**Waitress-shaped serving robot that follows floor tape**

**Who and why**
- Restaurant chains that own, run and repair their machines. Staff walk too far with dishes, and guests enjoy a figure that serves.
- The robot looks like a waitress in a long skirt and holds two trays.

**Use**
- It follows 30 mm magnetic tape, laid as a loop. 125 kHz cards lie under the tape's middle line.
- Staff choose a table at the robot. A seated guest on either side sends it on.
- 48 V battery, to suit the chains' chargers.

**Targets**
- 5 kg on each tray. Each takes a 240 mm plate beside a 150 mm bowl, up to 120 mm tall.
- Tray floors 0.6 to 1.1 m high.
- At least 0.6 m/s, and 8 hours a charge.
- Ramps of 1:12. Floor strips of 5 mm, from standstill.
- Stays up under a 60 N push from any side, 1.1 m high, empty or loaded.
- Halts for people and chairs ahead. The emergency stop works within 0.3 m on a level floor, even if one of its contacts fails.
- At most 600 mm wide, 800 mm long, 1,650 mm high and 65 kg empty.

**Environment**
- Indoors. Soup spilt on the figure must not reach the electronics.

**Repairs**
- Battery, fuses and boards change with the body in place.
- Tyres and motors change without taking the body apart.

**Business**
- 120 a year.
- Works cost below 4,000 euros; all tooling below 20,000 euros.
- The maker is a mid-sized builder of service machines. In house or nearby it has machining, casting, welding, sheet and tube work, woodworking, several kinds of moulding and printing, painting and electronics assembly.

## Design

**Trays ahead, weight behind**

The trays must hang in front of the skirt, so everything starts with tipping. The mass budget is 52 kg, but the steel plates may bring it to 59 kg. I use 59 kg empty and 69 kg (675 N) loaded. I estimate the loaded centre of mass 52 mm ahead of the body's axis and 455 mm up.

The first layout has two drive wheels and one castor in the middle of the front. Where the loaded mass sits, that leaves a side arm of about 95 mm: 675 × 95 / 1,100 = 58 N, under the 60 N asked. Two castors in the front corners leave 149 mm and 91 N. So the robot stands on two tyres, 360 mm apart, and two front castors.

Two rear castors hang 1.6 mm off the floor against tipping backward. Their plate is steel, 25 mm thick, and its 6 kg or so balances the trays. Two nylon glides, 8 mm off the floor behind the front hem, catch a forward nod at 6 degrees. From there it takes 675 × (217 − 52 − 47) / 1,100 = 72 N to push the robot over. With a 5 mm plate there it would take about 56 N.

At 6 degrees the upper tray's front rim is 324 mm ahead of the glides, so 250 N leant on it would tip the loaded robot: 81 N m, against 675 × 0.118 = 80 N m. Front castors, glides and hem must therefore move 60 mm forward, which gives 66 against 120 N m but enlarges skirt and base plate. At the rim's corner, where the robot would tip over a glide and a castor, it gives 250 × 0.339 = 85 against 675 × 0.156 = 105 N m.

**Tyres that stay down at a ramp**

With rigid wheels, the front and rear castors would bridge the foot of a 1:12 ramp and lift the tyres 5.6 mm. With freely sprung wheels, the trays would sway. So each drive sits on a swing arm that the robot's weight holds against an upper stop. The arm can fall 90 × sin 5° = 7.8 mm, which also covers the 6.3 mm or so that front castors 60 mm further forward would ask. Its spring gives 0.8 N/mm × 31 mm = 25 N, which is 36 N at the tyre, and the arm's own weight adds to that.

The loaded robot needs 56 N for the ramp and about 25 N for rolling: 81 N × 0.06 m / 2 = 2.4 N m a wheel. A 60 W motor at 3,000 rpm gives 0.19 N m. Through 25:1 at 75% that is 3.6 N m, or 7.2 N m at peak, and 0.75 m/s on 120 mm tyres. The jaw coupling is rated at 12.5 N m.

A wheel straight on the gearhead's shaft would be cheaper, but its bearings would take every knock, and the operator pays for gearheads. So a separate axle runs in two 6201 bearings. The wheel is dished, so that the middle of its tread stands over the outer bearing. About 200 N rests on a tyre, against a static rating of some 3 kN a bearing.

**Stopping for chairs**

Three ultrasonic sensors in the skirt and two under the lower tray look forward and halt the robot at 0.4 m. Each motor has a spring-applied brake of 0.12 N m: 0.12 × 25 / 0.06 = 50 N a tyre. Braking shifts load forward, off the tyres, so grip limits a loaded stop to about 1.3 m/s², and 0.75 m/s takes 0.22 m. The stop button's two contacts lie in series and feed the motor relay's coil, the brakes and the drivers' enable inputs, so either one cuts all three. With one contact for the coil and the other for the brakes, a stuck brake contact could let the robot coast about 0.8 m. The controller should also read the voltage behind each; that circuit isn't drawn yet.

**A mast inside a soft figure**

The shells could carry the arms, but thin plastic creeps under a constant moment. An aluminium tube of 40 × 40 × 3 carries them instead. Trays, load and arms put about 55 N m on it, or some 16 MPa across its rivet-nut holes.

Two steel rods of 20 mm run from a crossbar through the arms to the tray frame. If someone leans on the middle of the upper tray's front rim with 250 N, each rod sees about 81 N m: 81,000 / 785 = 103 MPa, against a yield of 225. The mast then carries three times its usual moment, or about 50 MPa, against 115 in the weld-softened metal at its foot. On the rim's corner, up to 165 N m could fall on one arm: 210 MPa in the rod, but 165,000 / (0.27 × 32 × 10²) = 191 MPa of shear in the crossbar, against 136. The crossbar must be thicker. Nothing above the base is driven.

**Seamless shells on small tooling money**

Injection tools for an 830 mm skirt don't fit the tooling limit. Hand-laid glass fibre needs only cheap moulds, but many hours a shell. Vacuum-formed halves leave seams down the figure. Skirt, torso and head are therefore rotationally moulded in PA6 with 3.5 mm walls, then trimmed and painted.

PA6 asks for loose seams: it may come out 1% long or short, and it swells in room air. Each shell is fixed at its foot only. The skirt slides 9 mm into the belt and has 15 mm free above it.

Belt, neck and arm covers are printed in PETG; hands, ears, collar, chest surround and shoulder caps in resin. At one or two a robot, no tool pays. Steel sleeves take the screw clamp in belt and neck.

**Plates, decks and trays**

The chassis is laser-cut steel: an 8 mm base and two 4 mm decks on turned posts. It needs no tooling. The opening round the floor sensors keeps steel away from them, and a printed plastic carrier holds them there, 22 mm above the floor.

The trays have routed acacia rims and plywood bottoms. The smaller one is 430 × 265 mm inside, so plate and bowl fit side by side. The tray floors lie at 698 and 968 mm. The forearms pass about 146 mm above the lower floor. The touch switches' leads hang a little lower, at about 124 mm. That clears a 120 mm bowl by only 4 mm, so each needs a clip against sagging, which isn't in the model yet. The frame is welded stainless tube and bar, with a touch switch on each side for guests.

**Soup, leads and power**

Spills run down the torso into the belt, where a foam gasket and a raised hub keep them out and eight holes drain them onto the skirt's outside. Another gasket seals the screen in the back.

Under way the robot draws about 64 W: 8 hours take 512 Wh of a 48 V, 12 Ah pack's 576 Wh. Motors, drivers, battery, converter, sensors, screen and castors are bought. On the main board, plug families differ by voltage, so that a repairer can't put 48 V into a 5 V socket. Leads climb beside the mast and run down inside the arms. The motor leads lie in loops, so that the drives can be lowered to their plugs.

**Build from the floor up, repair from two sides**

Base, castors and floor sensors come first, then decks, electronics and mast. The skirt drops over the mast, and the drive plate goes in from below. Torso, crossbar, arms, head, tray frame and trays follow.

An opening of 200 × 330 mm under a hatch in the back reaches battery, drivers, boards and fuses. Both drives come out downward on one plate after six screws. For that the robot must be raised or laid over.

**Check against the brief**

- Payload, plate and bowl: met in plan, 390 of 430 mm; the bowl's height needs the leads clipped up, and the load is to be tested.
- Tray heights: met, 698 and 968 mm.
- Speed: met by calculation, 0.75 m/s.
- 8 hours: to be tested; only 11% of the pack is spare, and aged to 80% it holds 461 Wh. One of at least 13.4 Ah must replace it.
- 1:12 ramp: torque met by calculation, 2.4 of 3.6 N m. At the ramp's foot only the springs and the arms' weight press the tyres down, so grip there is to be tested. Grip is poor when braking downhill, so a card before each ramp slows the robot to 0.3 m/s.
- 5 mm strips: missed when loaded. The front castors carry about 361 N and need 271 N to climb 5 mm from rest, but the tyres grip with about 220 N. About 3 mm is possible. Moved forward, the castors carry 675 × 102 / 251 = 274 N and need 206 N, against 281 N of grip and 2 × 7.2 / 0.06 = 240 N from the motors at peak. The longer front's own weight narrows that, so the climb must still be tested.
- 60 N push: to be tested; with the castors trailing, the lowest estimate is about 67 N, loaded and pushed obliquely forward, over a glide and a castor. With the castors swivelled partly forward, a straight push needs only about 59 N, so this too calls for the longer front. It already starts to nod at about 31 N and reaches its glides at about 43 N, so it is no handhold. With the longer front the nod starts at nearly 60 N.
- Halting for obstacles: to be tested.
- Emergency stop: 0.22 m estimated once the brakes bite, to be tested. That leaves them 0.1 s to close, which their maker must confirm. With one contact failed, the other still cuts the drive and closes the brakes, so the estimate stays 0.22 m; that is to be tested with each contact bridged in turn.
- Size: met, about 508 × 700 × 1,491 mm.
- Mass: 52 kg budgeted and perhaps 59 kg; to be weighed.
- Spills: to be tested. Soft foam tape closes the 3 mm gaps round the shoulder caps over the top and both sides, where soup would otherwise run into the torso. Below, the caps are open for the arms, so the spill test must wet them there too. What enters there drains through the belt.
- Tape, cards and 48 V: met by the chosen sensors and battery, but the reader's range through the magnetic tape must still be measured.
- Choosing a table and sending it on: met, by the screen and two switches.
- Repairs: met by layout.
- Cost and tooling: not costed. Rotational moulding, printed covers and laser-cut plates serve both, but parts, moulds and the printing hours for 120 a year must be priced before release.

The model that follows still has the short front, the 10 mm crossbar and the 12 Ah battery, which must change before its release. To be worked out are a longer hem in whose corners the castors can still swivel, the aim of the sensors in a skirt that slopes more, and the balance with the added weight.

design.py (build123d, millimetres) builds the pieces and their assembly, and ends with product, the parts list, where each made piece names the folder of its shop programs. Its other words: bodies: what moves as one, the first standing still; joins: how the copies of a body hold; joints: a tree, each at 0 in the pose drawn; stops: copies that meet at the end of a range; rolls: how it runs on the floor; springs: their two ends; cables: drawn only; order: each copy with the way it comes from, and how far; show: about six seconds of the product at work; along: threaded on before the wire is fixed; in_place: wound, tied or threaded where it sits; carries: the load of its use; yearly: how many are made in a year; spec: the ratings, loads, sizes and flows of such a product; drives: what moves each axis; tools: tool points with their payload. Part 1 of 4:

FILE: design.py
"""Tape-following waiter robot: two drive wheels, two front castors and two anti-tip castors under a skirt, two wooden trays on fixed arms."""
import math
from functools import cache

from build123d import *


SIDES = (1, -1)  # the robot's left, its right; its front is -y
CLEAR = {3: 3.4, 4: 4.5, 5: 5.5, 6: 6.6, 8: 9}  # clearance holes, ISO 273
LOW = (Align.CENTER, Align.CENTER, Align.MIN)
HIGH = (Align.CENTER, Align.CENTER, Align.MAX)


def both(*spots):
    """Each spot on the left, and its twin on the right."""
    return [(side * x, y) for x, y in spots for side in SIDES]


# ---------------------------------------------------------------- sizes: skirt, torso and head
WALL, EDGE_R = 3.5, 6
HEM_Z, SKIRT_TOP, TORSO_Z, TORSO_TOP = 31.5, 862, 886, 1224
# rows: height, half width, depth to the front, depth to the back, fullness (2 is an ellipse)
WAIST = (105, 92, 90, 2.3)
SKIRT = ((HEM_Z, 230, 240, 246, 2.75), (150, 232, 239, 243, 2.75), (290, 224, 228, 229, 2.75), (460, 201, 202, 198, 2.65),
         (670, 159, 151, 144, 2.5), (SKIRT_TOP, 100, 87, 85, 2.3))
TORSO = ((TORSO_Z, *WAIST), (965, 127, 114, 106, 2.4), (1045, 153, 137, 118, 2.5), (1115, 158, 142, 122, 2.6),
         (1170, 152, 125, 117, 2.6), (1207, 116, 90, 96, 2.4), (TORSO_TOP, 78, 63, 76, 2.2))
PLAN_SIDE_R, PLAN_CORNER_R = 520, 152  # the hem's outline as arcs
FLANGE_W, LUG_R = 14, 17  # the skirt's turned-in flange
SKIRT_LUGS = [(0, -218), (0, 224), *both((195, -110), (176, 160))]
WAIST_HOLE, TORSO_HOLE = 130, 100
SKIRT_PLAY, SHOULDER_PLAY, NECK_PLAY, NECK_FOAM = 5.5, 3, 8, (102, 85, 12)
# the shells are conditioned to room moisture before they are routed, drilled and bonded, and then move by 0.2% with the seasons
HATCH_HOLE = 6.5  # room for that round the hatch's M5 screws
WAIST_SCREWS = both((58, -46), (62, 50))
HEM_STRIP_H, HEM_STRIP_OUT, HEM_STRIP_IN, BASE_INSET = 11.5, 3, 13, 7
SONAR_D, SONAR_HOLE, SONAR_FACE, SONAR_L = 23, 20, 5, 20
SONAR_Z, SONAR_X = 285, (-150, 0, 150)
# the skirt takes its sonars' leads along: they are clipped round its inside, at these angles from the left, to one plug at the hatch
CLIP_Z, CLIP_ANGLES, CLIP_BASE, CLIP_ROOM = 350, (-105, -70, -30, 0, 28, 54), (12, 20, 1.2), (11, 4)
HATCH_Z, HATCH_OPEN, HATCH_OPEN_R = 338, (200, 330), 30  # the battery slides out through it, and an arm reaches the top deck
HATCH_SIZE, HATCH_R, HATCH_T, HATCH_GAP, HATCH_SCREWS, GASKET_T = (262, 392), 36, 3, 1, (222, 352), 1.5
CHARGE_Z, CHARGE_HOLE = 112, 16.5  # an M16 charging socket
BACK_Y, SCREEN_Z, SCREEN_CUT, SCREEN_SCREWS = 96, 1105, (168, 100), (184, 104)  # a flat in the back
SCREEN_BEZEL, SCREEN_VIEW, SCREEN_DEEP, SCREEN_CUT_R, SCREEN_R = (200, 126, 8), (154, 86), 28, 8, 8
BUTTON_Z, BUTTON_X, STOP_HOLE, POWER_HOLE = 990, 40, 22.5, 19.5
# left half of the chest surround as (x, z), from the top round to the bottom: its outer and its inner edge
CHEST_OUT = ((0, 1185), (55, 1185), (101, 1174), (121.5, 1137), (120.5, 1094), (107, 1045), (80, 1000), (45, 980), (0, 977))
CHEST_IN = ((0, 1161), (36, 1160), (62, 1154), (71, 1130), (71, 1096), (68, 1064), (60, 1039), (35, 1031), (0, 1030))
CHEST_RISE = ((0, 0), (0.02, 3), (0.14, 5.5), (0.45, 7), (0.72, 7), (0.86, 6), (0.97, 2.5), (1, 0))  # across the ring, height
BELT_Z, BELT_H, BELT_PLAY, BELT_WEB = 853, 42, 3.6, 5
BELT_HUB_Z, BELT_SCREW_Z, BELT_GUIDE_Y, BELT_WEEP = 863, 877, 68, (3, 1.5)  # hub and screw guide pass the skirt's hole
BELT_DRAIN, BELT_DRAIN_AT, WAIST_GASKET = 4, 1.2, (-7, -13)  # what is spilt stays outside the gasket, and drains onto the skirt
BELT_BULGE = ((0, 7), (3, 10), (10, 12.5), (21, 13.5), (32, 12.5), (39, 10), (BELT_H, 7))  # height, how far it stands off the waist
HEAD_R, HEAD_Z = 115, 1376
VISOR_T, VISOR_SINK, VISOR_TIP, VISOR_TOP, VISOR_LOW = 2, 0.2, (-28, 29), (-96, 63), (-97, -61)  # corners as (y, z) from the head's centre
EYE_Z, EYE_Y, EYE_WINDOW, EYE_BOARD, EYE_SCREWS, EYE_LEAD = 8, -62, (150, 60), (120, 36), 18, 20
EAR_D, EAR_X, EAR_DROOP, EAR_HOLE = 76, 124, 4, 20
GRILLE_D, GRILLE_T, GRILLE_SINK, GRILLE_HOLE, GRILLE_RINGS = 62, 4, 1, 4, ((0, 1), (8, 6), (15.5, 10))
NECK_D, NECK_HOLE, NECK_CUP, NECK_SCREW_Z = 84, 70, 108, 1244
NECK_FOOT, TOP_HOLE = 1210, NECK_D + 0.5  # the neck reaches into the torso's top, and steadies it
COLLAR_R, COLLAR_BEAD, COLLAR_TILT, COLLAR_Y, COLLAR_Z = 103, 14, 16, 14, 1274
COLLAR_WALL, COLLAR_PRINT_TILT = 2, 23
COLLAR_DRAIN, COLLAR_DRAIN_Z, COLLAR_DRAIN_ANGLE = 4, 1238, 45  # on each side of the back, where the bore is tall
SCARF_T, SCARF_FALL = 1.5, 100
KNOT_ANGLE, KNOT_AT, KNOT_R, KNOT_H = -12, 0.5, 19, 11  # round the neck, down the fall, its radius, how far it stands out
# round the neck from the front: angle, how far down its fall the cloth reaches
SCARF_HEM = ((-180, 0.3), (-120, 0.28), (-90, 0.27), (-72, 0.38), (-60, 0.72), (-48, 1), (-30, 0.97), (-10, 0.95), (8, 0.88), (25, 0.68), (45, 0.48),
             (70, 0.38), (110, 0.34), (180, 0.3))

# ---------------------------------------------------------------- sizes: mast and arms
MAST, MAST_WALL, MAST_Y, MAST_TOP = 40, 3, 12, 1256
FOOT, FOOT_T, FOOT_SCREWS = 110, 10, 82
CROSSBAR, CROSSBAR_T, CROSSBAR_HUB, CROSSBAR_SCREWS = (460, 32), 10, (44, 76), (20, 56)
CLAMP_Y, CLAMP_WASHER, SCREW_TUNNEL, SOCKET_PLAY = 40, (12, 6.4, 1.6), 13, 0.4  # a screw each draws belt and neck flat against the mast's back
MAST_SLEEVE, WAIST_SLEEVE, SLEEVE_GLUE = (10, 6.4), (8, 5.3), 0.2  # steel sleeves, bonded in solid print, take the clamp of these screws and of the waist's
# the plugs behind the screen: the head's, with 12 V, has four ways and the arms', with 5 V, have five, and neither fits the other
PLUG, HEAD_PLUG, PLUG_Z, PLUG_GRIP, PLUG_X = (18, 8, 20), (15, 8, 20), 1101, 10, {"left": 62, "right": -62, "head": -38}
LOOM_SLOT, MAST_TIES = (58, 32), (640, 790)  # cable ways on both sides of the mast, and heights of its ties
ARM_X, SHOULDER_Y, SHOULDER_Z, ELBOW_Z = 193, 10, 1117, 875
LEAN, TOE_IN = 17, 7  # upper arm forward, forearm inward
BLOCK, BLOCK_L, BLOCK_SCREWS, BLOCK_PIN_Z = 45, 44, 30, 12
CAP_D, CAP_WALL, CAP_IN, CAP_OUT, CAP_R, CAP_DROP, CAP_BLEND = 106, 3, 136, 247, 30, 54, 25
CAP_SCREW_X, CAP_SCREW_Y, CAP_GAP_ANGLE = 220, 60, 94
SHOULDER_FOAM = 148, 20  # its middle, from the robot's, and its width: the torso's wall meets it all round
ARM_WALL, ARM_D, ELBOW_D, WRIST_D, ARM_GAP, FOREARM_L = 2.4, 67, 63, 50, 30, 215
CORE_D, CORE_R, CORE_ABOVE, CORE_PAST = 20, 40, 24, 86
ELBOW_GLUE = 0.2  # the bonded seam between the two covers
ARM_SLEEVE, ARM_RIB_FROM, ARM_LANE, ARM_OUTLET = 23, 60, 20.5, 175  # the ribs, the cable beside the core, and where it leaves the forearm
# rows along the hand from the wrist: place, inner edge, outer edge, underside, top, fullness
HAND = ((0, -25, 25, -25, 25, 2), (22, -31, 30, -23, 23, 2.3), (52, -39, 38, -19, 20, 2.8), (85, -40, 40, -14, 18, 3),
        (106, -38, 36, -8, 17, 2.8), (119, -31, 27, -1, 16, 2.4), (125, -18, 12, 6, 14, 2))
THUMB, THUMB_D, FINGER_GAPS = ((-22, -22, 8), (-33, -88, 19)), 21, (-19, 0, 19)
HAND_SCREWS, HAND_SPIGOT, HAND_WALL, SPACER_D, SPACER_L = (30, 70), 12, 2.4, 12, 22
SPOT_D, SPOT_DEPTH = 13, 2  # each spacer stands on a spot face in the arm's core

# ---------------------------------------------------------------- sizes: trays and their frame
TRAY_D, TRAY_H, TRAY_RIM, TRAY_REBATE, TRAY_FLOOR, TRAY_ARCH, TRAY_ROUND = 285, 40, 10, 5, 9, 15, 4
GRIP, GRIP_Z = (86, 20), 31
UPPER_W, UPPER_Y, UPPER_Z = 480, -296, 959
LOWER_W, LOWER_Y, LOWER_Z = 450, -304, 689
UPPER_SCREW_X, LOWER_SCREW_X, TRAY_PILOT, TRAY_ACCESS = 85, 150, (2, 7), 8  # a driver passes between the hands, and beside the skirt
TUBE_W, TUBE_H, TUBE_WALL, TUBE_R, SWITCH_BAR_T = 20, 10, 1.5, 2, 5
FRAME_X, FRAME_Y, STRUT_TOP, STRUT_SPLAY = 240, -295, 81, 8.5
TOP_RAIL_L, BOTTOM_RAIL_L, TOP_CROSS, BOTTOM_CROSS = 186, 262, 80, 118
PLATE_T, PLATE_IN, PLATE_L, PLATE_SLOT, STUB_Y = 3, 150, 152, 4, -366
TOUCH, TOUCH_T, TOUCH_Y, TOUCH_Z, TOUCH_BAR_Z = 86, 14, -325, 856, 819
# an 86-type wall switch (JB/T 8593): two M4 screws, 60.3 apart on its centre line, go in from the front under a cover that snaps on
TOUCH_PITCH, TOUCH_BASE, TOUCH_BODY, TOUCH_BARB = 60.3, (82, 3), (46, 46, 15), (12, 0.5, 1.2)
SWITCH_BOX, BOX_WALL, BOX_BOSS, BOX_R = (54, 74, 21), 2.4, 12, 4  # its back box, between the two bars: height, width, depth
BOX_LUG, BOX_SCREWS, BOX_SLEEVE, BOX_INSERT = 54, 40, (7, 4.3), (5, 8)  # the lug behind the switch bar, with a sleeve for each screw; M4 heat-set inserts
BOX_LEADS = ((-6, 4.5), (-17, 3.5))  # holes in its floor for the arm's and the sonar's lead, as height and diameter
TAB_W, TAB_X, TAB_SONAR_Z = 26, 103, 668
STRUT_TIES, STRUT_LEAD = (-80, -25), 3.5  # ties along each rear strut, from its middle, and the room in them for the sonar's lead

# ---------------------------------------------------------------- sizes: chassis
BASE_Z, BASE_T, DECK_T, POST_D, POST_L, POST_THREAD = 22, 8, 4, 16, 145, 16
MID_INSET, TOP_INSET, DECK_FRONT = 45, 60, -128
LOWER_POSTS, UPPER_POSTS = both((165, -88), (156, 131)), both((110, -60), (110, 80))
# the base plate's opening, as half width, y from, y to: no steel lies near the floor sensors; swing arms, wheels and hubs come up through it
BASE_OPENING = ((55, -168, 0), (85, -110, 0), (166, -58, 114), (199, -14, 114), (210.5, 35, 65), (213, 44, 56))
# the drive plate bears on the base plate round that opening, and comes off from below; its bays, as half width and y, pass the guide sensor and the rear castors
DRIVE_PLATE, DRIVE_PLATE_T, DRIVE_PLATE_BAYS, TYRE_SLOT, FLANGE_NOTCH = (200, -64, 140), 4, ((95, -5), (166, 122)), 110, 40
DRIVE_PLATE_SCREWS = both((182, -48), (182, -28), (182, 128))
# all four castors stand as far out in the corners as the hem lets them swivel; the robot stands on the front pair and its tyres,
# and the rear pair hangs a washer's thickness above the floor, against tipping backward. Empty or loaded, it takes 85 N at the shoulder to push it over sideways
FRONT_CASTORS, REAR_CASTORS, CASTOR_ROOM, CASTOR_SPACER, TAIL_WASHER = both((122, -158)), both((112, 168)), 90, (16, 8.4), (16, 8.4, 1.6)
BRIDGE, BRIDGE_T, BRIDGE_BAY, BRIDGE_SCREWS, PLATE_INSET = (176, -199, -110), 5, (86, -172), both((66, -188), (165, -121)), 18
# the rear castors' plate is thick, so that it balances the loaded trays
TAIL, TAIL_T, TAIL_SCREWS = (146, 112, 240), 25, both((36, 130), (36, 190))
GLIDE_D, GLIDE_H, GLIDES = 16, 14, both((28, -217))  # they clear the foot of a ramp, and catch the robot if someone leans on a tray
GUIDE, GUIDE_Y, GUIDE_SCREWS, GUIDE_LEAD = (100, 25, 20), -66, 84, -24
READER, READER_Y, READER_SCREWS = (50, 50, 20), -112, 34  # it reads cards that lie on the tape's middle line
CARRIER_T, CARRIER_W, CARRIER_LEG, CARRIER_SCREWS = 10, 20, 14, both((112, -68))
BATTERY, BATTERY_Y, BATTERY_R, BATTERY_OUT = (160, 260, 110), 45, 6, (-62, 105)
STRAP_T, STRAP_W, STRAP_FOOT, STRAP_SCREW_X, STRAP_Y, STRAP_PLAY = 2, 24, 104, 96, (-30, 120), 1
CHOCK_W, CHOCK_H, CHOCK_FOOT, CHOCK_SCREWS, CHOCK_PAD, CHOCK_GAP = 80, 32, 22, (15, 50), (76, 22, 3), 2
DRIVER, DRIVER_X, DRIVER_Y, DRIVER_SCREWS = (96, 60, 26), 148, 15, 86  # beside the battery, in reach of the hatch
CONVERTER, CONVERTER_AT, CONVERTER_SCREWS = (58, 74, 28), (135, 10), 86
RAIL_L, RAIL_X, RAIL_Y, RAIL_SCREWS = 150, -138, 10, 136  # top-hat rail 35 x 7.5, EN 60715, along the right side; fuse and breaker are nearest the hatch
FUSE_Y, BREAKER_Y, RELAY_Y, GAUGE_FUSE_Y, BUS_Y, TERMINAL_X, TERMINAL_Z = 61, 41, 16, (-4, -14), -30, 32, 52
BOARD, BOARD_T, BOARD_Y, BOARD_SCREWS, STANDOFF = (140, 90), 1.6, 122, (130, 52), 10  # just inside the hatch, where every plug and screw is in sight
VOICE_AT, RADIO_AT, MODULE, MODULE_SCREWS = (82, -18), (82, 38), (52, 38), 44
GROMMET_HOLE, MID_GROMMETS, TOP_GROMMETS = 20, both((142, -65)), [*both((92, -112), (92, 120)), (-88, 150)]

# ---------------------------------------------------------------- sizes: drive units
TRACK, AXLE_Y, WHEEL_D, WHEEL_W, RIM_D, RIM_WALL = 360, 50, 120, 30, 100, 4
# the robot's weight holds each swing arm up against its stop, so the tyres are rigid feet; an arm falls up to 7.8 mm, and the foot of a 1:12 ramp asks 5.6
SWING_L, SWING_FALL, SWING_T, SWING_IN, SWING_OUT, SWING_TOP = 90, 5, 4, 106, 160, 71
SWING_FRONT, SWING_BACK, SWING_UNDER, SWING_HEEL, SWING_NOSE = -42, 54, -28, (40, -26), 14
TIE_BACK, TIE_TONGUE, SPRING_TONGUE, TONGUE_PLAY = 24, 40, 16, 0.3
GEARHEAD, GEARHEAD_L, GEARHEAD_OFFSET, GEARHEAD_PCD, GEARHEAD_BOSS = 80, 43, 15, 94, 26  # 80 mm parallel-shaft gearhead
PILOT_PLAY = 0.03  # of the gearhead's boss and the housing's pilot, whose seats are bored in line after welding
MOTOR_D, MOTOR_L, MOTOR_SHAFT, MOTOR_SHAFT_L, MOTOR_RPM, MOTOR_WATTS, RATIO = 76, 42, 10, 28, 3000, 60, 25
BRAKE_D, BRAKE_L, BRAKE_TORQUE = 46, 18, 0.12  # 100 N at the tyres; the loaded robot pulls 56 N down a ramp of 1:12
COUPLING_D, COUPLING_X, COUPLING_HUB, COUPLING_JAW = 30, 122, 12, 8
BEARING_IN, BEARING_OUT, BEARING_W, BEARING_X = 12, 32, 10, (159, 175)  # 6201-2RS
AXLE_D, AXLE_SEAT = BEARING_IN - 0.03, BEARING_IN + 0.006  # the ends slide into their hubs; the seats are ground to k5
HOUSING_SEAT = BEARING_OUT + 0.012  # H7: the outer rings slide in, so no press force passes through the balls
HOUSING_X, HOUSING_END, HOUSING_PILOT, HOUSING_D, HOUSING_LIP = 155, 187, 38, 42, 27
HOUSING_FLANGE, HOUSING_FLANGE_T, HOUSING_PCD, CLIP_GROOVE = 68, 6, 54, (33.7, 1.3)  # groove for DIN 472, 32
AXLE_X, AXLE_END, AXLE_COLLAR, AXLE_THREAD = 142, 207.5, 16, 12
KEY, KEY_L, KEY_X, KEY_IN_SHAFT, KEY_IN_HUB = 4, 14, (150.5, 198), 2.5, 1.8  # DIN 6885: one in the coupling, one in the wheel
WHEEL_SPACER, HUB_D, HUB_END, WHEEL_WEB = (18, 5), 26, 208, 5
PIVOT_D, PIVOT_HEAD, PIVOT_BLOCK, PIVOT_SCREWS, BUSH_D, BUSH_L = 10, (14, 3), (45, 30, 53), 26, 14, 10
DOWEL_D, DOWEL_L, PIVOT_DOWELS = 4, 10, ((16, 9), (-16, -9))  # they aim each wheel; ISO 2338
DOWEL_SLOT, DOWEL_SLOT_DEPTH = (5, DOWEL_D + 0.04), 7  # the second dowel's seat in the block: its length takes up the scatter of their distance
BUSH_PRESS, PIN_PLAY = 0.04, 0.5  # an s7 bush in an H7 bore; end play for the welded arm's width
# where the floor falls away, 0.8 N/mm and the arm's own weight press the wheel down with 70 N at first and 58 N at the end of its fall
SPRING_AT, SPRING_D, SPRING_WIRE, SPRING_COILS, SPRING_L, SPRING_FREE = 40, 22, 1.6, 10, 44, 75
ROD_D, ROD_STEM, ROD_SLOT, ROD_THREAD, CAP_THREAD, SPRING_CAP = 16, 10, (11.6, 13), 14, 10, (24, 4)

# ---------------------------------------------------------------- sizes: bought units
# socket and pan head screws: head diameter, head height and key, by thread
HEADS = {"ISO4762": {4: (7, 4, 3), 5: (8.5, 5, 4), 6: (10, 6, 5), 8: (13, 8, 6)}, "ISO7380": {4: (7.6, 2.2, 2.5), 5: (9.5, 2.75, 3), 6: (10.5, 3.3, 4), 8: (14, 4.4, 5)},
         "ISO7045": {3: (5.6, 2.4, 0), 4: (8, 3.1, 0)}, "TAPPING": {2.9: (5.5, 2.4, 0)}}
RIVET_NUTS = {5: (7, 10, 1, 15.5, 5.5), 6: (9, 13, 1.5, 18, 6.5)}  # hole, head, its thickness, length, thread length
MAST_NUT_HEAD, MAST_NUT_L = 11.5, 17  # M6, countersunk
CASTOR_D, CASTOR_W, CASTOR_H, CASTOR_PLATE, CASTOR_HOLES, CASTOR_TRAIL = 50, 20, 70, 50, 38, 17
CASTOR_T, CASTOR_HUB, CASTOR_AXLE, CASTOR_RACE, CASTOR_RACE_H = 2, 23, 6, 36, 7
SPEAKER_D, SPEAKER_H = 40, 5.5

# ---------------------------------------------------------------- places that follow from the sizes
BASE_TOP = BASE_Z + BASE_T
MID_Z = BASE_TOP + POST_L
MID_TOP = MID_Z + DECK_T
TOP_Z = MID_TOP + POST_L
TOP_TOP = TOP_Z + DECK_T
MAST_Z = TOP_TOP + FOOT_T
MAST_BACK = MAST_Y + MAST / 2
BELT_SEAT = TORSO_Z - RIVET_NUTS[5][2]
NECK_Z = TORSO_TOP + NECK_PLAY
AXLE_Z = WHEEL_D / 2
WHEEL_IN, WHEEL_OUT = (TRACK - WHEEL_W) / 2, (TRACK + WHEEL_W) / 2
PIVOT_Y = AXLE_Y - SWING_L
SWING_X = (SWING_IN + SWING_OUT) / 2
SPRING_Y = AXLE_Y + SPRING_AT
SPRING_TOP = AXLE_Z + SPRING_L
STOP_ARM = SWING_L + SPRING_AT + ROD_D / 2
ROD_SHOULDER = round(AXLE_Z - SWING_T - STOP_ARM * math.tan(math.radians(SWING_FALL)) - BASE_Z, 1)
ROD_L = AXLE_Z - BASE_Z
TAIL_Z = CASTOR_H + TAIL_WASHER[2]
DRIVE_PLATE_Z = BASE_Z - DRIVE_PLATE_T
CARRIER_Z = BASE_Z + GUIDE[2]
PIN_L = SWING_OUT - SWING_IN + 4
PLATE_Z = ELBOW_Z + CORE_D / 2 - SPOT_DEPTH + SPACER_L
ARM_UP = Vector(0, math.sin(math.radians(LEAN)), math.cos(math.radians(LEAN)))
UPPER_L = (SHOULDER_Z - ELBOW_Z) / ARM_UP.Z
SPLAY = math.tan(math.radians(STRUT_SPLAY))
STRUT_H = UPPER_Z - TUBE_H - LOWER_Z
STRUT_L = STRUT_H * math.hypot(1, SPLAY)
HAND_BAR_Z = PLATE_Z - TUBE_W / 2
BOX_LUG_T = SWITCH_BOX[2] - SWITCH_BAR_T
BOARD_HOLES = [(x * BOARD_SCREWS[0] / 2, y * BOARD_SCREWS[1] / 2) for x in (1, 0, -1) for y in SIDES]
STANDOFFS = [*[(x, BOARD_Y + y) for x, y in BOARD_HOLES], *[(x, y + side * MODULE_SCREWS / 2) for x, y in (VOICE_AT, RADIO_AT) for side in SIDES]]
FOOT_HOLES = [(x * FOOT_SCREWS / 2, y * FOOT_SCREWS / 2) for x in SIDES for y in SIDES]
FRONT_CASTOR_SCREWS, REAR_CASTOR_SCREWS = ([(x + u * CASTOR_HOLES / 2, y + v * CASTOR_HOLES / 2) for x, y in castors for u in SIDES for v in SIDES]
                                           for castors in (FRONT_CASTORS, REAR_CASTORS))
SPRINGS = both((SWING_X, SPRING_Y))
DOWELS = [(side * SWING_X + x, PIVOT_Y + y) for side in SIDES for x, y in PIVOT_DOWELS]
PIVOT_HOLES = both((SWING_X - PIVOT_SCREWS / 2, PIVOT_Y), (SWING_X + PIVOT_SCREWS / 2, PIVOT_Y))
SENSOR_SCREWS = both((GUIDE_SCREWS / 2, GUIDE_Y), (READER_SCREWS / 2, READER_Y))
STRAP_SCREWS = both(*[(STRAP_SCREW_X, y) for y in STRAP_Y])
CHOCK_Y = BATTERY[1] / 2 + CHOCK_GAP
CHOCK_HOLES = both(*[(CHOCK_SCREWS[1] / 2, BATTERY_Y + end * (CHOCK_Y + CHOCK_SCREWS[0])) for end in SIDES[::-1]])
DRIVER_HOLES = both((DRIVER_X, DRIVER_Y - DRIVER_SCREWS / 2), (DRIVER_X, DRIVER_Y + DRIVER_SCREWS / 2))
CONVERTER_HOLES = [(CONVERTER_AT[0], CONVERTER_AT[1] + side * CONVERTER_SCREWS / 2) for side in SIDES]
RAIL_HOLES = [(RAIL_X, RAIL_Y + side * RAIL_SCREWS / 2) for side in SIDES]
# across a drive's axle, as (up, along the robot): the screws of gearhead and bearing housing
GEARHEAD_HOLES = [(GEARHEAD_OFFSET + u * GEARHEAD_PCD / 8 ** 0.5, v * GEARHEAD_PCD / 8 ** 0.5) for u in SIDES for v in SIDES]
HOUSING_HOLES = [(u * HOUSING_PCD / 8 ** 0.5, v * HOUSING_PCD / 8 ** 0.5) for u in SIDES for v in SIDES]
# the main board's sockets: what each is for, its family, its ways, and its middle on the board, whose +y edge faces the mast.
# Each voltage has a family that fits no other: Mini-Fit for 48 V, VH for the supply, XH for 12 V and PH for 5 V
SOCKETS = {"left arm": ("PH", 5, -58, 38), "voice": ("XH", 3, -44, 38), "radio": ("PH", 3, -32, 38), "eyes": ("XH", 3, -20, 38), "stop": ("XH", 5, -4.5, 38),
           "coil": ("XH", 2, 10, 38), "screen": ("XH", 4, 23, 38), "supply": ("VH", 2, 39, 38), "right arm": ("PH", 5, 58, 38),
           "left brake": ("XH", 2, -58, -38), "reader": ("XH", 4, -40, -38), "sonars": ("PH", 12, 0, -38), "guide": ("XH", 4, 40, -38), "right brake": ("XH", 2, 58, -38),
           "left driver": ("XH", 7, -64, -10), "charger": ("PH", 2, -64, 12), "right driver": ("XH", 7, 64, -10), "gauge": ("Mini-Fit", 2, 64, 12)}


# ---------------------------------------------------------------- flowing surfaces
@cache
def row_at(rows, share):
    """The row at a share of the way along a smooth curve through the rows."""
    steps = [math.dist(a[:2], b[:2]) for a, b in zip(rows, rows[1:])]
    rates = [[(v - u) / h for u, v in zip(a, b)] for a, b, h in zip(rows, rows[1:], steps)]
    inner = [[(p * k + q * h) / (h + k) for p, q in zip(a, b)] for a, b, h, k in zip(rates, rates[1:], steps, steps[1:])]
    slopes = [[1.5 * r - 0.5 * s for r, s in zip(rates[0], inner[0])], *inner, [1.5 * r - 0.5 * s for r, s in zip(rates[-1], inner[-1])]]
    run, k = share * sum(steps), 0
    while k < len(steps) - 1 and run > steps[k]:
        run, k = run - steps[k], k + 1
    t, h = run / steps[k], steps[k]
    return [(1 + 2 * t) * (1 - t) ** 2 * a + t * (1 - t) ** 2 * h * p + t * t * (3 - 2 * t) * b + t * t * (t - 1) * h * q
            for a, b, p, q in zip(rows[k], rows[k + 1], slopes[k], slopes[k + 1])]


def share_at(rows, place):
    """The share of the way at which the rows' first column has this value."""
    low, high = -0.05, 1.05
    for _ in range(30):
        middle = (low + high) / 2
        low, high = (middle, high) if row_at(rows, middle)[0] < place else (low, middle)
    return low


def oval(turn, n):
    """A point of the unit oval of fullness n."""
    c, s = math.cos(turn), math.sin(turn)
    r = (abs(c) ** n + abs(s) ** n) ** (-1 / n)
    return r * c, r * s


def skin_point(rows, share, turn):
    z, half, front, back, n = row_at(rows, share)
    u, v = oval(turn, n)
    return Vector(half * u, (back if v > 0 else front) * v, z)


def skin_normal(rows, share, turn):
    round_it = skin_point(rows, share, turn + 0.001) - skin_point(rows, share, turn - 0.001)
    return round_it.cross(skin_point(rows, share + 0.001, turn) - skin_point(rows, share - 0.001, turn)).normalized()


def on_skin(rows, x, z, side=-1):
    """The plane that touches a shell at x, z on its front (-1) or back (1); its z points outward."""
    share = share_at(rows, z)
    _, half, _, _, n = row_at(rows, share)
    turn = math.atan2(side * (1 - abs(x / half) ** n) ** (1 / n), x / half)
    normal = skin_normal(rows, share, turn)
    return Plane(skin_point(rows, share, turn), Vector(0, 0, 1).cross(normal), normal)


def inside_skin(rows, z, angle, depth):
    """The plane at this depth inside a shell, at a height and an angle from its left; its z points inward, and its x is level."""
    share, turn = share_at(rows, z), math.radians(angle)
    normal = skin_normal(rows, share, turn)
    return Plane(skin_point(rows, share, turn) - normal * depth, normal.cross(Vector(0, 0, 1)), -normal)


def loop(points):
    return Wire([Edge.make_spline(points, periodic=True, parameters=list(range(len(points) + 1)))])


def lens(over, under):
    """A closed section of two curves, each through its points, that share their ends."""
    return Wire([Edge.make_spline(points, parameters=list(range(len(points)))) for points in (over, under[::-1])])


TURNS = [math.pi / 2 + k * math.pi / 16 for k in range(32)]


@cache
def skin(rows, grow=0.0, count=16):
    """The solid through a shell's rows, its sides grown outward by so much."""
    loops = []
    for k in range(count + 1):
        points = []
        for turn in TURNS:
            normal = skin_normal(rows, k / count, turn)
            if k in (0, count):
                normal = Vector(normal.X, normal.Y) / (1 - normal.Z ** 2)
            points.append(skin_point(rows, k / count, turn) + normal * grow)
        loops.append(loop(points))
    return Solid.make_loft(loops)


def ball(radius):
    return Solid.make_sphere(radius).rotate(Axis.Z, 90)


def facing(x, y, z, way):
    """The plane at a point whose z is this way; its x points up, or to the left on a level plane."""
    way = Vector(way).normalized()
    return Plane((x, y, z), (1, 0, 0) if abs(way.Z) > 0.99 else Vector(0, 0, 1) - way * way.Z, way)


def on_back(x, z, y=BACK_Y):
    """A plane that faces backward, with its y up."""
    return Plane((x, y, z), (-1, 0, 0), (0, 1, 0))


def plan(inset):
    """The hem's rounded square, so far inside it."""
    _, half, front, back, _ = SKIRT[0]
    reach, depth, middle = half - PLAN_SIDE_R, (front + back) / 2 - PLAN_SIDE_R, (back - front) / 2
    with BuildSketch() as outline:
        with Locations(Pos(reach, middle) * Rot(0, 0, 180)):
            Circle(PLAN_SIDE_R - inset)
        for centre in ((-reach, middle), (0, middle + depth), (0, middle - depth)):
            with Locations(centre):
                Circle(PLAN_SIDE_R - inset, mode=Mode.INTERSECT)
        fillet(outline.vertices(), PLAN_CORNER_R - inset)
    return outline.sketch


# ---------------------------------------------------------------- skirt
SONAR_SEATS = [on_skin(SKIRT, x, SONAR_Z) for x in SONAR_X]
HATCH_SEATS = [on_skin(SKIRT, x * HATCH_SCREWS[0] / 2, HATCH_Z + z * HATCH_SCREWS[1] / 2, 1) for x in SIDES for z in SIDES]
CHARGE_SEAT = on_skin(SKIRT, 0, CHARGE_Z, 1)
CLIP_SEATS = [inside_skin(SKIRT, CLIP_Z, angle, WALL + 0.2) for angle in CLIP_ANGLES]
SCREEN_SEATS = [on_back(x * SCREEN_SCREWS[0] / 2, SCREEN_Z + z * SCREEN_SCREWS[1] / 2) for x in SIDES for z in SIDES]
STOP_SEAT, POWER_SEAT = on_back(-BUTTON_X, BUTTON_Z), on_back(BUTTON_X, BUTTON_Z)


@cache
def skirt_form(inset=0.0):
    """The skirt as it leaves its mould, or the room in it."""
    with BuildPart() as form:
        add(skin(SKIRT, -inset))
        if inset:
            split(bisect_by=Plane.XY.offset(HEM_Z + inset))
            split(bisect_by=Plane.XY.offset(SKIRT_TOP - inset), keep=Keep.BOTTOM)
        fillet(form.faces().filter_by(Plane.XY).edges(), EDGE_R - inset / 2)
    return form.part


def skirt_opening():
    """What is cut from the skirt's bottom: all but a flange with six lugs."""
    with BuildSketch() as opening:
        add(plan(FLANGE_W))
        with Locations(*SKIRT_LUGS):
            Circle(LUG_R, mode=Mode.SUBTRACT)
        fillet([corner for corner in opening.vertices() if any(abs(math.dist((corner.X, corner.Y), lug) - LUG_R) < 0.01 for lug in SKIRT_LUGS)
                and plan(FLANGE_W).wire().distance_to(corner) < 0.01], 8)
    return opening.sketch


def hatch_prism(size, radius):
    with BuildPart() as prism:
        with BuildSketch(on_back(0, HATCH_Z, 100)):
            RectangleRounded(*size, radius)
        extrude(amount=200)
    return prism.part


def make_skirt():
    with BuildPart() as skirt:
        add(skirt_form())
        add(skirt_form(WALL), mode=Mode.SUBTRACT)
        with BuildSketch(Plane.XY.offset(HEM_Z)):
            add(skirt_opening())
            with Locations(*SKIRT_LUGS):
                Circle(RIVET_NUTS[6][0] / 2)
        with BuildSketch(Plane.XY.offset(SKIRT_TOP)):
            with Locations((0, MAST_Y)):
                Circle(WAIST_HOLE / 2)
        extrude(amount=WALL + 1, both=True, mode=Mode.SUBTRACT)
        add(hatch_prism(HATCH_OPEN, HATCH_OPEN_R), mode=Mode.SUBTRACT)
        for seats, hole in ((SONAR_SEATS, SONAR_HOLE), (HATCH_SEATS, RIVET_NUTS[5][0]), ([CHARGE_SEAT], CHARGE_HOLE)):
            with Locations(*seats):
                Cylinder(hole / 2, 4 * WALL, mode=Mode.SUBTRACT)
    return skirt.part


def make_hatch():
    with BuildPart() as hatch:
        add(hatch_prism(HATCH_SIZE, HATCH_R))
        add(skin(SKIRT, HATCH_GAP + HATCH_T), mode=Mode.INTERSECT)
        add(skin(SKIRT, HATCH_GAP), mode=Mode.SUBTRACT)
        with Locations(*HATCH_SEATS):
            Cylinder(HATCH_HOLE / 2, 4 * HATCH_T, mode=Mode.SUBTRACT)
    return hatch.part


def make_hatch_gasket():
    """Foam tape; the hatch squeezes it by a third."""
    with BuildPart() as gasket:
        add(hatch_prism([size + 14 for size in HATCH_OPEN], HATCH_OPEN_R + 7))
        add(hatch_prism([size + 2 for size in HATCH_OPEN], HATCH_OPEN_R + 1), mode=Mode.SUBTRACT)
        add(skin(SKIRT, GASKET_T), mode=Mode.INTERSECT)
        add(skin(SKIRT), mode=Mode.SUBTRACT)
    return gasket.part


def make_hem_strip():
    """A rubber edge profile, pushed round the base plate."""
    with BuildPart() as strip:
        with BuildSketch(Plane.XY.offset(HEM_Z)):
            add(plan(HEM_STRIP_OUT))
        extrude(amount=-HEM_STRIP_H)
        fillet(strip.edges().group_by(Axis.Z)[0], 4)
        with BuildSketch(Plane.XY.offset(BASE_Z)):
            add(plan(BASE_INSET))
        extrude(amount=HEM_STRIP_H, mode=Mode.SUBTRACT)
        with BuildSketch():
            add(plan(HEM_STRIP_IN))
        extrude(amount=HEM_Z, mode=Mode.SUBTRACT)
    return strip.part


# ---------------------------------------------------------------- belt and torso
def waist_loop(z, grow):
    half, front, back, n = WAIST
    return loop([((half + grow) * u, ((back if v > 0 else front) + grow) * v, z) for u, v in (oval(turn, n) for turn in TURNS)])


def mast_socket(start, end):
    """The mast's square, with a lead-in, its play toward the front, and a cable way on each side."""
    with BuildPart() as socket:
        with BuildSketch(Plane.XY.offset(start)):
            with Locations((0, MAST_Y - SOCKET_PLAY / 2)):
                Rectangle(MAST + SOCKET_PLAY, MAST + SOCKET_PLAY)
            with Locations((0, MAST_Y)):
                RectangleRounded(*LOOM_SLOT, 3)
        extrude(amount=end - start)
        with BuildSketch(Plane.XY.offset(start)):
            with Locations((0, MAST_Y - SOCKET_PLAY / 2)):
                Rectangle(MAST + SOCKET_PLAY + 2, MAST + SOCKET_PLAY + 2)
        extrude(amount=2, taper=45)
    return socket.part


def clamp_hole(z):
    """For the screw that draws a socket against the mast: its sleeve's hole, its washer's seat and the way to it."""
    with BuildPart() as hole:
        with Locations(on_back(0, z, CLAMP_Y)):
            Cylinder((MAST_SLEEVE[0] + SLEEVE_GLUE) / 2, CLAMP_Y - MAST_Y, align=HIGH)
            Cylinder(SCREW_TUNNEL / 2, WAIST[2], align=LOW)
    return hole.part


def make_belt():
    """A band round a web that hangs on the mast; the skirt reaches into it from below, and the torso is screwed on from above."""
    drains = [waist_loop(0, BELT_DRAIN_AT).position_at((k + 0.5) / 8) for k in range(8)]
    with BuildPart() as belt:
        add(Solid.make_loft([waist_loop(BELT_Z + height, grow) for height, grow in BELT_BULGE]))
        for z, depth, grow in ((BELT_SEAT, BELT_H, BELT_PLAY), (BELT_SEAT - BELT_WEB, -BELT_H, SKIRT_PLAY)):
            add(Solid.extrude(Face(waist_loop(z, grow)), (0, 0, depth)), mode=Mode.SUBTRACT)
        with BuildSketch(Plane.XY.offset(BELT_HUB_Z)):  # the hub on the mast rises into the torso as a coaming
            with Locations((0, MAST_Y)):
                RectangleRounded(LOOM_SLOT[0] + 10, MAST + 14, 6)
        extrude(amount=BELT_Z + BELT_H - BELT_HUB_Z)
        with BuildSketch(Plane.XY.offset(BELT_HUB_Z)):  # the guide to its screw
            with Locations((0, MAST_Y)):
                Rectangle(SCREW_TUNNEL + 6, BELT_GUIDE_Y - MAST_Y, align=(Align.CENTER, Align.MIN))
        extrude(amount=BELT_SEAT - BELT_HUB_Z - 1)
        with BuildSketch(Plane.XY.offset(BELT_HUB_Z)):
            with Locations(*WAIST_SCREWS):
                Circle((WAIST_SLEEVE[0] + SLEEVE_GLUE) / 2)
            with Locations(*drains):
                Circle(BELT_DRAIN / 2)
        extrude(amount=BELT_H, mode=Mode.SUBTRACT)
        with BuildSketch(Plane.XY.offset(BELT_SEAT)):  # two weeps under the gasket: what gets into the torso runs out by the rear drains
            for drain in (drains[0], drains[-1]):
                with Locations(Pos(drain) * Rot(0, 0, math.degrees(math.atan2(drain.Y, drain.X)))):
                    Rectangle(BELT_DRAIN - WAIST_GASKET[1], BELT_WEEP[0], align=(Align.MAX, Align.CENTER))
        extrude(amount=-BELT_WEEP[1], mode=Mode.SUBTRACT)
        add(mast_socket(BELT_HUB_Z, BELT_Z + BELT_H), mode=Mode.SUBTRACT)
        add(clamp_hole(BELT_SCREW_Z), mode=Mode.SUBTRACT)
    return belt.part


def make_waist_gasket():
    """Foam tape on the belt's floor; the torso squeezes it by a third."""
    with BuildPart() as gasket:
        for grow, mode in zip(WAIST_GASKET, (Mode.ADD, Mode.SUBTRACT)):
            extrude(Face(waist_loop(0, grow)), GASKET_T, dir=(0, 0, 1), mode=mode)
    return gasket.part


@cache
def torso_form(inset=0.0):
    """The torso as it leaves its mould, or the room in it."""
    with BuildPart() as form:
        add(skin(TORSO, -inset, 24))
        if inset:
            split(bisect_by=Plane.XY.offset(TORSO_Z + inset))
            split(bisect_by=Plane.XY.offset(TORSO_TOP - inset - 0.4), keep=Keep.BOTTOM)  # the melt gathers under the top
        fillet(form.faces().sort_by(Axis.Z)[0].edges(), EDGE_R - inset / 2)
        split(bisect_by=Plane.XZ.offset(inset - BACK_Y))
    return form.part


def make_torso():
    with BuildPart() as torso:
        add(torso_form())
        add(torso_form(WALL), mode=Mode.SUBTRACT)
        with BuildSketch(Plane.XY.offset(TORSO_Z)):
            with Locations((0, MAST_Y)):
                Circle(TORSO_HOLE / 2)
            with Locations(*WAIST_SCREWS):
                Circle(RIVET_NUTS[5][0] / 2)
        with BuildSketch(Plane.XY.offset(TORSO_TOP)):
            Circle(TOP_HOLE / 2)
        with BuildSketch(on_back(0, SCREEN_Z)):
            RectangleRounded(*SCREEN_CUT, SCREEN_CUT_R)
        extrude(amount=2 * WALL, both=True, mode=Mode.SUBTRACT)
        for seats, hole in ((SCREEN_SEATS, RIVET_NUTS[5][0]), ([STOP_SEAT], STOP_HOLE), ([POWER_SEAT], POWER_HOLE)):
            with Locations(*seats):
                Cylinder(hole / 2, 4 * WALL, mode=Mode.SUBTRACT)
        with Locations(facing(0, MAST_Y, SHOULDER_Z, (1, 0, 0))):  # the shoulder caps reach into these holes
            Cylinder(CAP_D / 2 + SHOULDER_PLAY, 2 * CAP_OUT, mode=Mode.SUBTRACT)
    return torso.part


def make_screen_gasket():
    """Closed-cell foam under the bezel, which stands on the rivet nuts' heads and squeezes it by a third; it is unbroken inside the screws."""
    with BuildPart() as gasket:
        with BuildSketch():
            RectangleRounded(*SCREEN_BEZEL[:2], SCREEN_R)
            RectangleRounded(*SCREEN_CUT, SCREEN_CUT_R, mode=Mode.SUBTRACT)
            with GridLocations(*SCREEN_SCREWS, 2, 2):
                Circle(RIVET_NUTS[5][1] / 2 + 0.25, mode=Mode.SUBTRACT)
        extrude(amount=GASKET_T)
    return gasket.part


def make_chest_surround():
    def ring(share, rise):
        half = [Vector(a) + (Vector(b) - Vector(a)) * share for a, b in zip(CHEST_OUT, CHEST_IN)]
        line = Edge.make_spline(half, [Vector(1, 0), Vector(-1, 0)], parameters=list(range(len(half))))
        seats = [on_skin(TORSO, p.X, p.Y) for p in (line.position_at(k / 24) for k in range(25))]
        return [seat.origin + seat.z_dir * (rise + 0.1) for seat in seats]

    crowns, seats = zip(*[ring(*step) for step in CHEST_RISE]), zip(*[ring(k / 5, 0) for k in range(6)])
    with BuildPart() as surround:
        add(Solid.make_loft([lens(crown, seat) for crown, seat in zip(crowns, seats)]))
        mirror(about=Plane.YZ)
    return surround.part


# ---------------------------------------------------------------- collar, scarf, neck and head
COLLAR_PLANE = Plane((0, COLLAR_Y, COLLAR_Z), (1, 0, 0), (0, -math.sin(math.radians(COLLAR_TILT)), math.cos(math.radians(COLLAR_TILT))))
COLLAR_IN_PRINT = Rot(COLLAR_PRINT_TILT - COLLAR_TILT, 0, 0) * Pos(0, -COLLAR_Y, -COLLAR_Z)
EAR_SEATS = [facing(0, 0, 0, (side * math.cos(math.radians(EAR_DROOP)), 0, -math.sin(math.radians(EAR_DROOP)))) for side in SIDES]
EYE_SEAT = Plane((0, EYE_Y, HEAD_Z + EYE_Z), (1, 0, 0), (0, -1, 0))


def collar_form(inset=0.0):
    """A bowl with a rolled rim, cut level where it stands on its foam ring; or the room in it."""
    with BuildPart() as form:
        with BuildSketch(Plane(COLLAR_PLANE.origin, COLLAR_PLANE.y_dir, COLLAR_PLANE.x_dir)):
            with BuildLine():
                Polyline((20, -34), (20, -68), (50, -68))
                ThreePointArc((50, -68), (70, -37), (COLLAR_R + 4, 2 - COLLAR_BEAD))
                Line((COLLAR_R + 4, 2 - COLLAR_BEAD), (COLLAR_R - 8, 4))
                Spline((COLLAR_R - 8, 4), (60, -23), (20, -34))
            make_face()
            with Locations((COLLAR_R, 0)):
                Circle(COLLAR_BEAD)
            if inset:
                offset(amount=-inset)
        revolve(axis=Axis(COLLAR_PLANE.origin, COLLAR_PLANE.z_dir))
        with Locations((0, 0, NECK_Z + inset)):
            Cylinder(NECK_D / 2 + 0.2 + inset, 2 * NECK_D, mode=Mode.SUBTRACT)
            Cylinder(2 * COLLAR_R, NECK_D, align=HIGH, mode=Mode.SUBTRACT)
        with Locations(on_back(0, NECK_SCREW_Z, MAST_BACK)):
            Cylinder(SCREW_TUNNEL / 2 + inset, COLLAR_R, align=LOW, mode=Mode.SUBTRACT)
    return form.part


def make_collar():
    """Hollow, with two drain holes in its bore; it lies a little steeper than on the robot, so that it fits the printer."""
    with BuildPart() as collar:
        with Locations(COLLAR_IN_PRINT):
            add(collar_form())
            add(collar_form(COLLAR_WALL), mode=Mode.SUBTRACT)
            with Locations(*[facing(0, 0, COLLAR_DRAIN_Z, Vector(0, 1).rotate(Axis.Z, side * COLLAR_DRAIN_ANGLE)) for side in SIDES]):
                Cylinder(COLLAR_DRAIN / 2, NECK_D / 2 + 2 * COLLAR_WALL, align=LOW, mode=Mode.SUBTRACT)
    return collar.part

def make_scarf():
    """A folded neckerchief: it lies in the collar, is knotted on its rim and hangs to the chest."""
    def cloth(share, angle, lift):
        reach = share * row_at(SCARF_HEM, share_at(SCARF_HEM, math.remainder(angle, 360)))[1]
        c, s = math.cos(math.radians(angle)), math.sin(math.radians(angle))
        rim, lie, tuck = COLLAR_R + COLLAR_BEAD, COLLAR_BEAD + SCARF_T / 2, max(c, 0) ** 2
        over = [(at, COLLAR_R + lie * math.cos(math.radians(turn)), lie * math.sin(math.radians(turn))) for at, turn in ((0.24, 102), (0.33, 70), (0.42, 38), (0.5, 6))]
        fall = ((0, 82 - 14 * tuck, 4 + 14 * tuck), (0.14, COLLAR_R - 12, 10.5 + 5 * tuck), *over,
                (0.75, rim + 10, -25 - 5 * s * s), (1, rim + 33, -42 - 15 * s * s))  # how far down the fall, radius, height
        here, ahead = (Vector(row_at(fall, share_at(fall, reach) + step)[1:]) for step in (0, 0.01))
        way = (ahead - here).normalized()
        fold = 4 * tuck * tuck * math.sin(11 * reach + 2 * s) ** 2
        knot = KNOT_H * math.exp(-(math.hypot(rim * math.radians(angle - KNOT_ANGLE), SCARF_FALL * (reach - KNOT_AT)) / KNOT_R) ** 4)
        spot = here + Vector(-way.Y, way.X) * (fold + knot + lift)
        return COLLAR_PLANE.from_local_coords((spot.X * s, -spot.X * c, spot.Y))

    def layer(angle, side):
        return [cloth(k / 20, angle, side * SCARF_T / 2 * (0 < k < 20)) for k in range(21)]

    with BuildPart() as scarf:
        for start in (-90, 90):
            add(Solid.make_loft([lens(layer(angle, 1), layer(angle, -1)) for angle in range(start, start + 181, 6)]))
    return scarf.part


def make_neck():
    chin = HEAD_Z - math.sqrt(HEAD_R ** 2 - (NECK_CUP / 2) ** 2)
    with BuildPart() as neck:
        with Locations((0, 0, NECK_FOOT)):
            Cylinder(NECK_D / 2, chin - NECK_FOOT, align=LOW)
        chamfer(neck.edges().group_by(Axis.Z)[0], 1)
        with Locations((0, 0, chin)):  # the cup that the head is bonded in, and its spigot
            Cylinder(NECK_CUP / 2 + 2, 2, align=HIGH)
        with Locations((0, 0, chin - 2)):
            Cone(NECK_D / 2 - 1, NECK_CUP / 2 + 2, 15, align=HIGH)
        add(ball(HEAD_R + 0.1).moved(Pos(0, 0, HEAD_Z)), mode=Mode.SUBTRACT)
        with Locations((0, 0, MAST_TOP)):
            Cylinder(NECK_HOLE / 2 - 0.3, chin - MAST_TOP, align=LOW)
        with BuildSketch(Plane.YZ):  # the post of the eye board
            Polygon((-26, chin - 2), (-12, chin - 2), (EYE_Y + 10, HEAD_Z - 8), (EYE_Y + 10, HEAD_Z + 18), (EYE_Y, HEAD_Z + 18), (EYE_Y, HEAD_Z - 8), align=None)
        extrude(amount=EYE_SCREWS / 2 + 5, both=True)
        add(mast_socket(NECK_FOOT, MAST_TOP + 1), mode=Mode.SUBTRACT)
        with BuildSketch(Plane.XY.offset(MAST_TOP)):
            with Locations((0, MAST_Y - 5)):
                RectangleRounded(LOOM_SLOT[0], 18, 3)
        extrude(amount=NECK_D, mode=Mode.SUBTRACT)
        add(clamp_hole(NECK_SCREW_Z), mode=Mode.SUBTRACT)
        with Locations(EYE_SEAT):
            with GridLocations(EYE_SCREWS, 0, 2, 1):
                Cylinder(1.15, 10, align=HIGH, mode=Mode.SUBTRACT)
    return neck.part


def visor_wedge(grow):
    """The wedge, pointed toward the ears, that bounds the visor."""
    tip = Vector(VISOR_TIP)
    with BuildPart() as wedge:
        with BuildSketch(Plane.YZ):
            Polygon(tip, tip + (Vector(VISOR_TOP) - tip) * 3, tip + (Vector(VISOR_LOW) - tip) * 3, align=None)
            offset(amount=grow)
        extrude(amount=HEAD_R + 10, both=True)
    return wedge.part


@cache
def head_form(inset=0.0):
    """The head, with the visor's recess, as it leaves its mould, or the room in it."""
    with BuildPart() as form:
        add(ball(HEAD_R - inset))
        for spread, share in ((0.5, 1), (0.75, 0.68), (0.9, 0.33))[:3 if inset else 1]:  # inside, the wall rounds the recess's step
            add(visor_wedge(0.5 + spread * inset) - ball(HEAD_R - inset - share * (VISOR_T + 0.1)), mode=Mode.SUBTRACT)
    return form.part


def make_head():
    with BuildPart() as head:
        add(head_form())
        add(head_form(WALL), mode=Mode.SUBTRACT)
        with BuildSketch(Plane.XZ):
            with Locations((0, EYE_Z)):
                SlotOverall(*EYE_WINDOW)
        extrude(amount=HEAD_R, mode=Mode.SUBTRACT)
        Cylinder(NECK_HOLE / 2, HEAD_R, align=HIGH, mode=Mode.SUBTRACT)
        with Locations(*EAR_SEATS):
            Cylinder(EAR_HOLE / 2, HEAD_R + 1, align=LOW, mode=Mode.SUBTRACT)
    return head.part


def make_visor():
    with BuildPart() as visor:
        add(ball(HEAD_R - VISOR_SINK))
        add(visor_wedge(0), mode=Mode.INTERSECT)
        add(ball(HEAD_R - VISOR_T), mode=Mode.SUBTRACT)
    return visor.part


def make_ear():
    """About the head's centre: a cap with a spigot, a seat for the loudspeaker and a recess for its grille."""
    seat = EAR_X - GRILLE_SINK
    with BuildPart() as ear:
        with Locations((0, 0, EAR_X)):
            Cylinder(EAR_D / 2, 25, align=HIGH)
        fillet(ear.edges().group_by(Axis.Z)[-1], 5)
        Sphere(HEAD_R + 0.1, rotation=(90, 0, 0), mode=Mode.SUBTRACT)
        with Locations((0, 0, HEAD_R + 1)):
            Cylinder(EAR_HOLE / 2 - 0.2, WALL + 2, align=HIGH)
        with Locations((0, 0, seat)):
            Cylinder(GRILLE_D / 2 + 0.2, GRILLE_SINK, align=LOW, mode=Mode.SUBTRACT)
            Cylinder(SPEAKER_D / 2 + 0.15, SPEAKER_H, align=HIGH, mode=Mode.SUBTRACT)
            Cylinder(EAR_HOLE / 2 - 4, 20, align=HIGH, mode=Mode.SUBTRACT)
    return ear.part


def make_ear_grille():
    with BuildPart() as grille:
        with BuildSketch():
            Circle(GRILLE_D / 2)
            for radius, count in GRILLE_RINGS:
                with PolarLocations(radius, count):
                    Circle(GRILLE_HOLE / 2, mode=Mode.SUBTRACT)
        extrude(amount=GRILLE_T)
    return grille.part


# ---------------------------------------------------------------- mast and arms
def shoulder(side):
    return Vector(side * ARM_X, SHOULDER_Y, SHOULDER_Z)


def elbow(side):
    return shoulder(side) - ARM_UP * UPPER_L


def forward(side):
    return Vector(-side * math.sin(math.radians(TOE_IN)), -math.cos(math.radians(TOE_IN)), 0)


def limb_plane(side, along):
    """At the elbow: z along one limb, x toward the inside of the bend."""
    other = ARM_UP + forward(side) - along
    return Plane(elbow(side), other - along * other.dot(along), along)


def wrist_plane(side):
    """At the wrist: y back along the forearm, z up."""
    return Plane(elbow(side) + forward(side) * FOREARM_L, Vector(0, 0, 1).cross(forward(side)), (0, 0, 1))


def hand_screws(side):
    return [elbow(side) + forward(side) * (FOREARM_L + place) for place in HAND_SCREWS]


ELBOW_ANGLE = ARM_UP.get_angle(forward(1))
MITRE = Plane((0, 0, 0), (0, 1, 0), (-math.cos(math.radians(ELBOW_ANGLE / 2)), 0, math.sin(math.radians(ELBOW_ANGLE / 2))))
RIB_PLANES = [Plane.XZ.rotated((0, 0, 45 + 90 * k)) for k in range(4)]
CROSSBAR_HOLES = [(x * CROSSBAR_SCREWS[0] / 2, z * CROSSBAR_SCREWS[1] / 2) for x in SIDES for z in SIDES]
BLOCK_HOLES = [(side * (ARM_X + x * BLOCK_SCREWS / 2), 0) for side in SIDES for x in SIDES]
CAP_HOLES = both((CAP_SCREW_X, 0))
MAST_HOLES = [(0, BELT_SCREW_Z), (0, NECK_SCREW_Z), *[(x, SHOULDER_Z + z) for x, z in CROSSBAR_HOLES]]  # x, z of the rivet nuts in its back


def tube_section(width, height, wall, radius):
    with BuildSketch() as section:
        RectangleRounded(width, height, radius)
        RectangleRounded(width - 2 * wall, height - 2 * wall, radius - wall, mode=Mode.SUBTRACT)
    return section.sketch


def make_mast():
    with BuildPart() as mast:
        extrude(tube_section(MAST, MAST, MAST_WALL, MAST_WALL + 0.5), MAST_TOP - MAST_Z)
        with Locations(*[on_back(x, z - MAST_Z, MAST / 2) for x, z in MAST_HOLES]):
            CounterSinkHole(RIVET_NUTS[6][0] / 2, MAST_NUT_HEAD / 2, 2 * MAST_WALL, 90)
    return mast.part


def make_mast_foot():
    with BuildPart() as foot:
        with BuildSketch():
            RectangleRounded(FOOT, FOOT, 12)
            Circle(10, mode=Mode.SUBTRACT)  # vents the weld
            with Locations(*FOOT_HOLES):
                Circle(CLEAR[8] / 2, mode=Mode.SUBTRACT)
        extrude(amount=FOOT_T)
    return foot.part


def make_crossbar():
    """Its tall hub takes the trays' moment to the mast."""
    with BuildPart() as crossbar:
        with BuildSketch() as outline:
            Rectangle(*CROSSBAR)
            Rectangle(*CROSSBAR_HUB)
            fillet(outline.vertices(), 6)
            for hole, spots in ((CLEAR[6], CROSSBAR_HOLES + BLOCK_HOLES), (4, CAP_HOLES)):
                with Locations(*spots):
                    Circle(hole / 2, mode=Mode.SUBTRACT)
        extrude(amount=CROSSBAR_T)
    return crossbar.part


def make_shoulder_block():
    with BuildPart() as block:
        Box(BLOCK, BLOCK_L, BLOCK)
        with Locations(Plane((0, 0, 0), (1, 0, 0), ARM_UP)):
            Cylinder(CORE_D / 2 + 0.25, 2 * BLOCK, mode=Mode.SUBTRACT)
        with Locations(facing(*ARM_UP * BLOCK_PIN_Z, (1, 0, 0))):
            Cylinder(CLEAR[6] / 2, BLOCK, mode=Mode.SUBTRACT)
        with Locations(*[on_back(side * BLOCK_SCREWS / 2, 0, 0) for side in SIDES]):
            Cylinder(3, BLOCK, mode=Mode.SUBTRACT)  # M6
    return block.part


def arm_core():
    """The left arm's steel rod, about its shoulder."""
    start, corner = ARM_UP * CORE_ABOVE, -ARM_UP * UPPER_L
    with BuildPart() as core:
        with BuildLine() as line:
            FilletPolyline(start, corner, corner + forward(1) * (FOREARM_L + CORE_PAST), radius=CORE_R)
        with BuildSketch(Plane(start, (1, 0, 0), ARM_UP)):
            Circle(CORE_D / 2)
        sweep(path=line.wire())
        with Locations(facing(*ARM_UP * BLOCK_PIN_Z, (1, 0, 0)), *[spot - shoulder(1) for spot in hand_screws(1)]):
            Cylinder(3, 2 * CORE_D, mode=Mode.SUBTRACT)  # M6
        with Locations(*[spot - shoulder(1) + (0, 0, CORE_D / 2 - SPOT_DEPTH) for spot in hand_screws(1)]):
            Cylinder(SPOT_D / 2, CORE_D, align=LOW, mode=Mode.SUBTRACT)
    return core.part


def mirrored(piece):
    with BuildPart() as twin:
        add(piece)
        mirror(about=Plane.YZ, mode=Mode.REPLACE)
    return twin.part


def make_left_arm_core():
    return arm_core()


def make_right_arm_core():
    return mirrored(arm_core())


def limb_form(length, end_d, inset=0.0):
    """A tapering limb along z from the elbow."""
    radius = ELBOW_D / 2 - inset
    with BuildPart() as limb:
        with BuildSketch(RIB_PLANES[0]):
            with BuildLine():
                Polyline((end_d / 2 - inset, length), (0, length), (0, -ELBOW_D / 2), (radius, -ELBOW_D / 2), (radius, ELBOW_D / 2))
                TangentArc((radius, ELBOW_D / 2), (end_d / 2 - inset, length), tangent=(0, 1))
            make_face()
        revolve(axis=Axis.Z)
    return limb.part


def limb_shell(length, end_d):
    """A limb's cover, mitred at the elbow; four ribs carry its sleeve on the core, and the cable runs between them."""
    near, far, top = ARM_SLEEVE / 2 - 1, ARM_D / 2, length - HAND_SPIGOT - 1
    with BuildPart() as shell:
        add(limb_form(length, end_d))
        with BuildPart(mode=Mode.SUBTRACT):
            add(limb_form(length, end_d, ARM_WALL))
            with BuildSketch(*RIB_PLANES):
                Polygon((near, ARM_RIB_FROM), (far, ARM_RIB_FROM), (far, top), (near, top - 1.2 * (far - near)), align=None)
            extrude(amount=ARM_WALL / 2, both=True, mode=Mode.SUBTRACT)
        with Locations((0, 0, length)):
            Cylinder(ARM_SLEEVE / 2, length - ARM_RIB_FROM, align=HIGH)
            Cylinder(CORE_D / 2 + 0.2, length, align=HIGH, mode=Mode.SUBTRACT)
        split(bisect_by=MITRE.offset(ELBOW_GLUE / 2))
        chamfer(shell.faces().filter_by(MITRE).edges(), 0.6)
    return shell.part


def make_upper_arm():
    return limb_shell(UPPER_L - ARM_GAP, ARM_D)


def make_forearm():
    with BuildPart() as forearm:
        add(limb_shell(FOREARM_L, WRIST_D))
        with BuildSketch(facing(0, 0, ARM_OUTLET, (-1, 0, 0))):  # the cable's outlet, pointed toward the elbow
            Circle(5)
            Polygon((-3.5, 3.5), (-8, 0), (-3.5, -3.5), align=None)
        extrude(amount=ELBOW_D, mode=Mode.SUBTRACT)
    return forearm.part
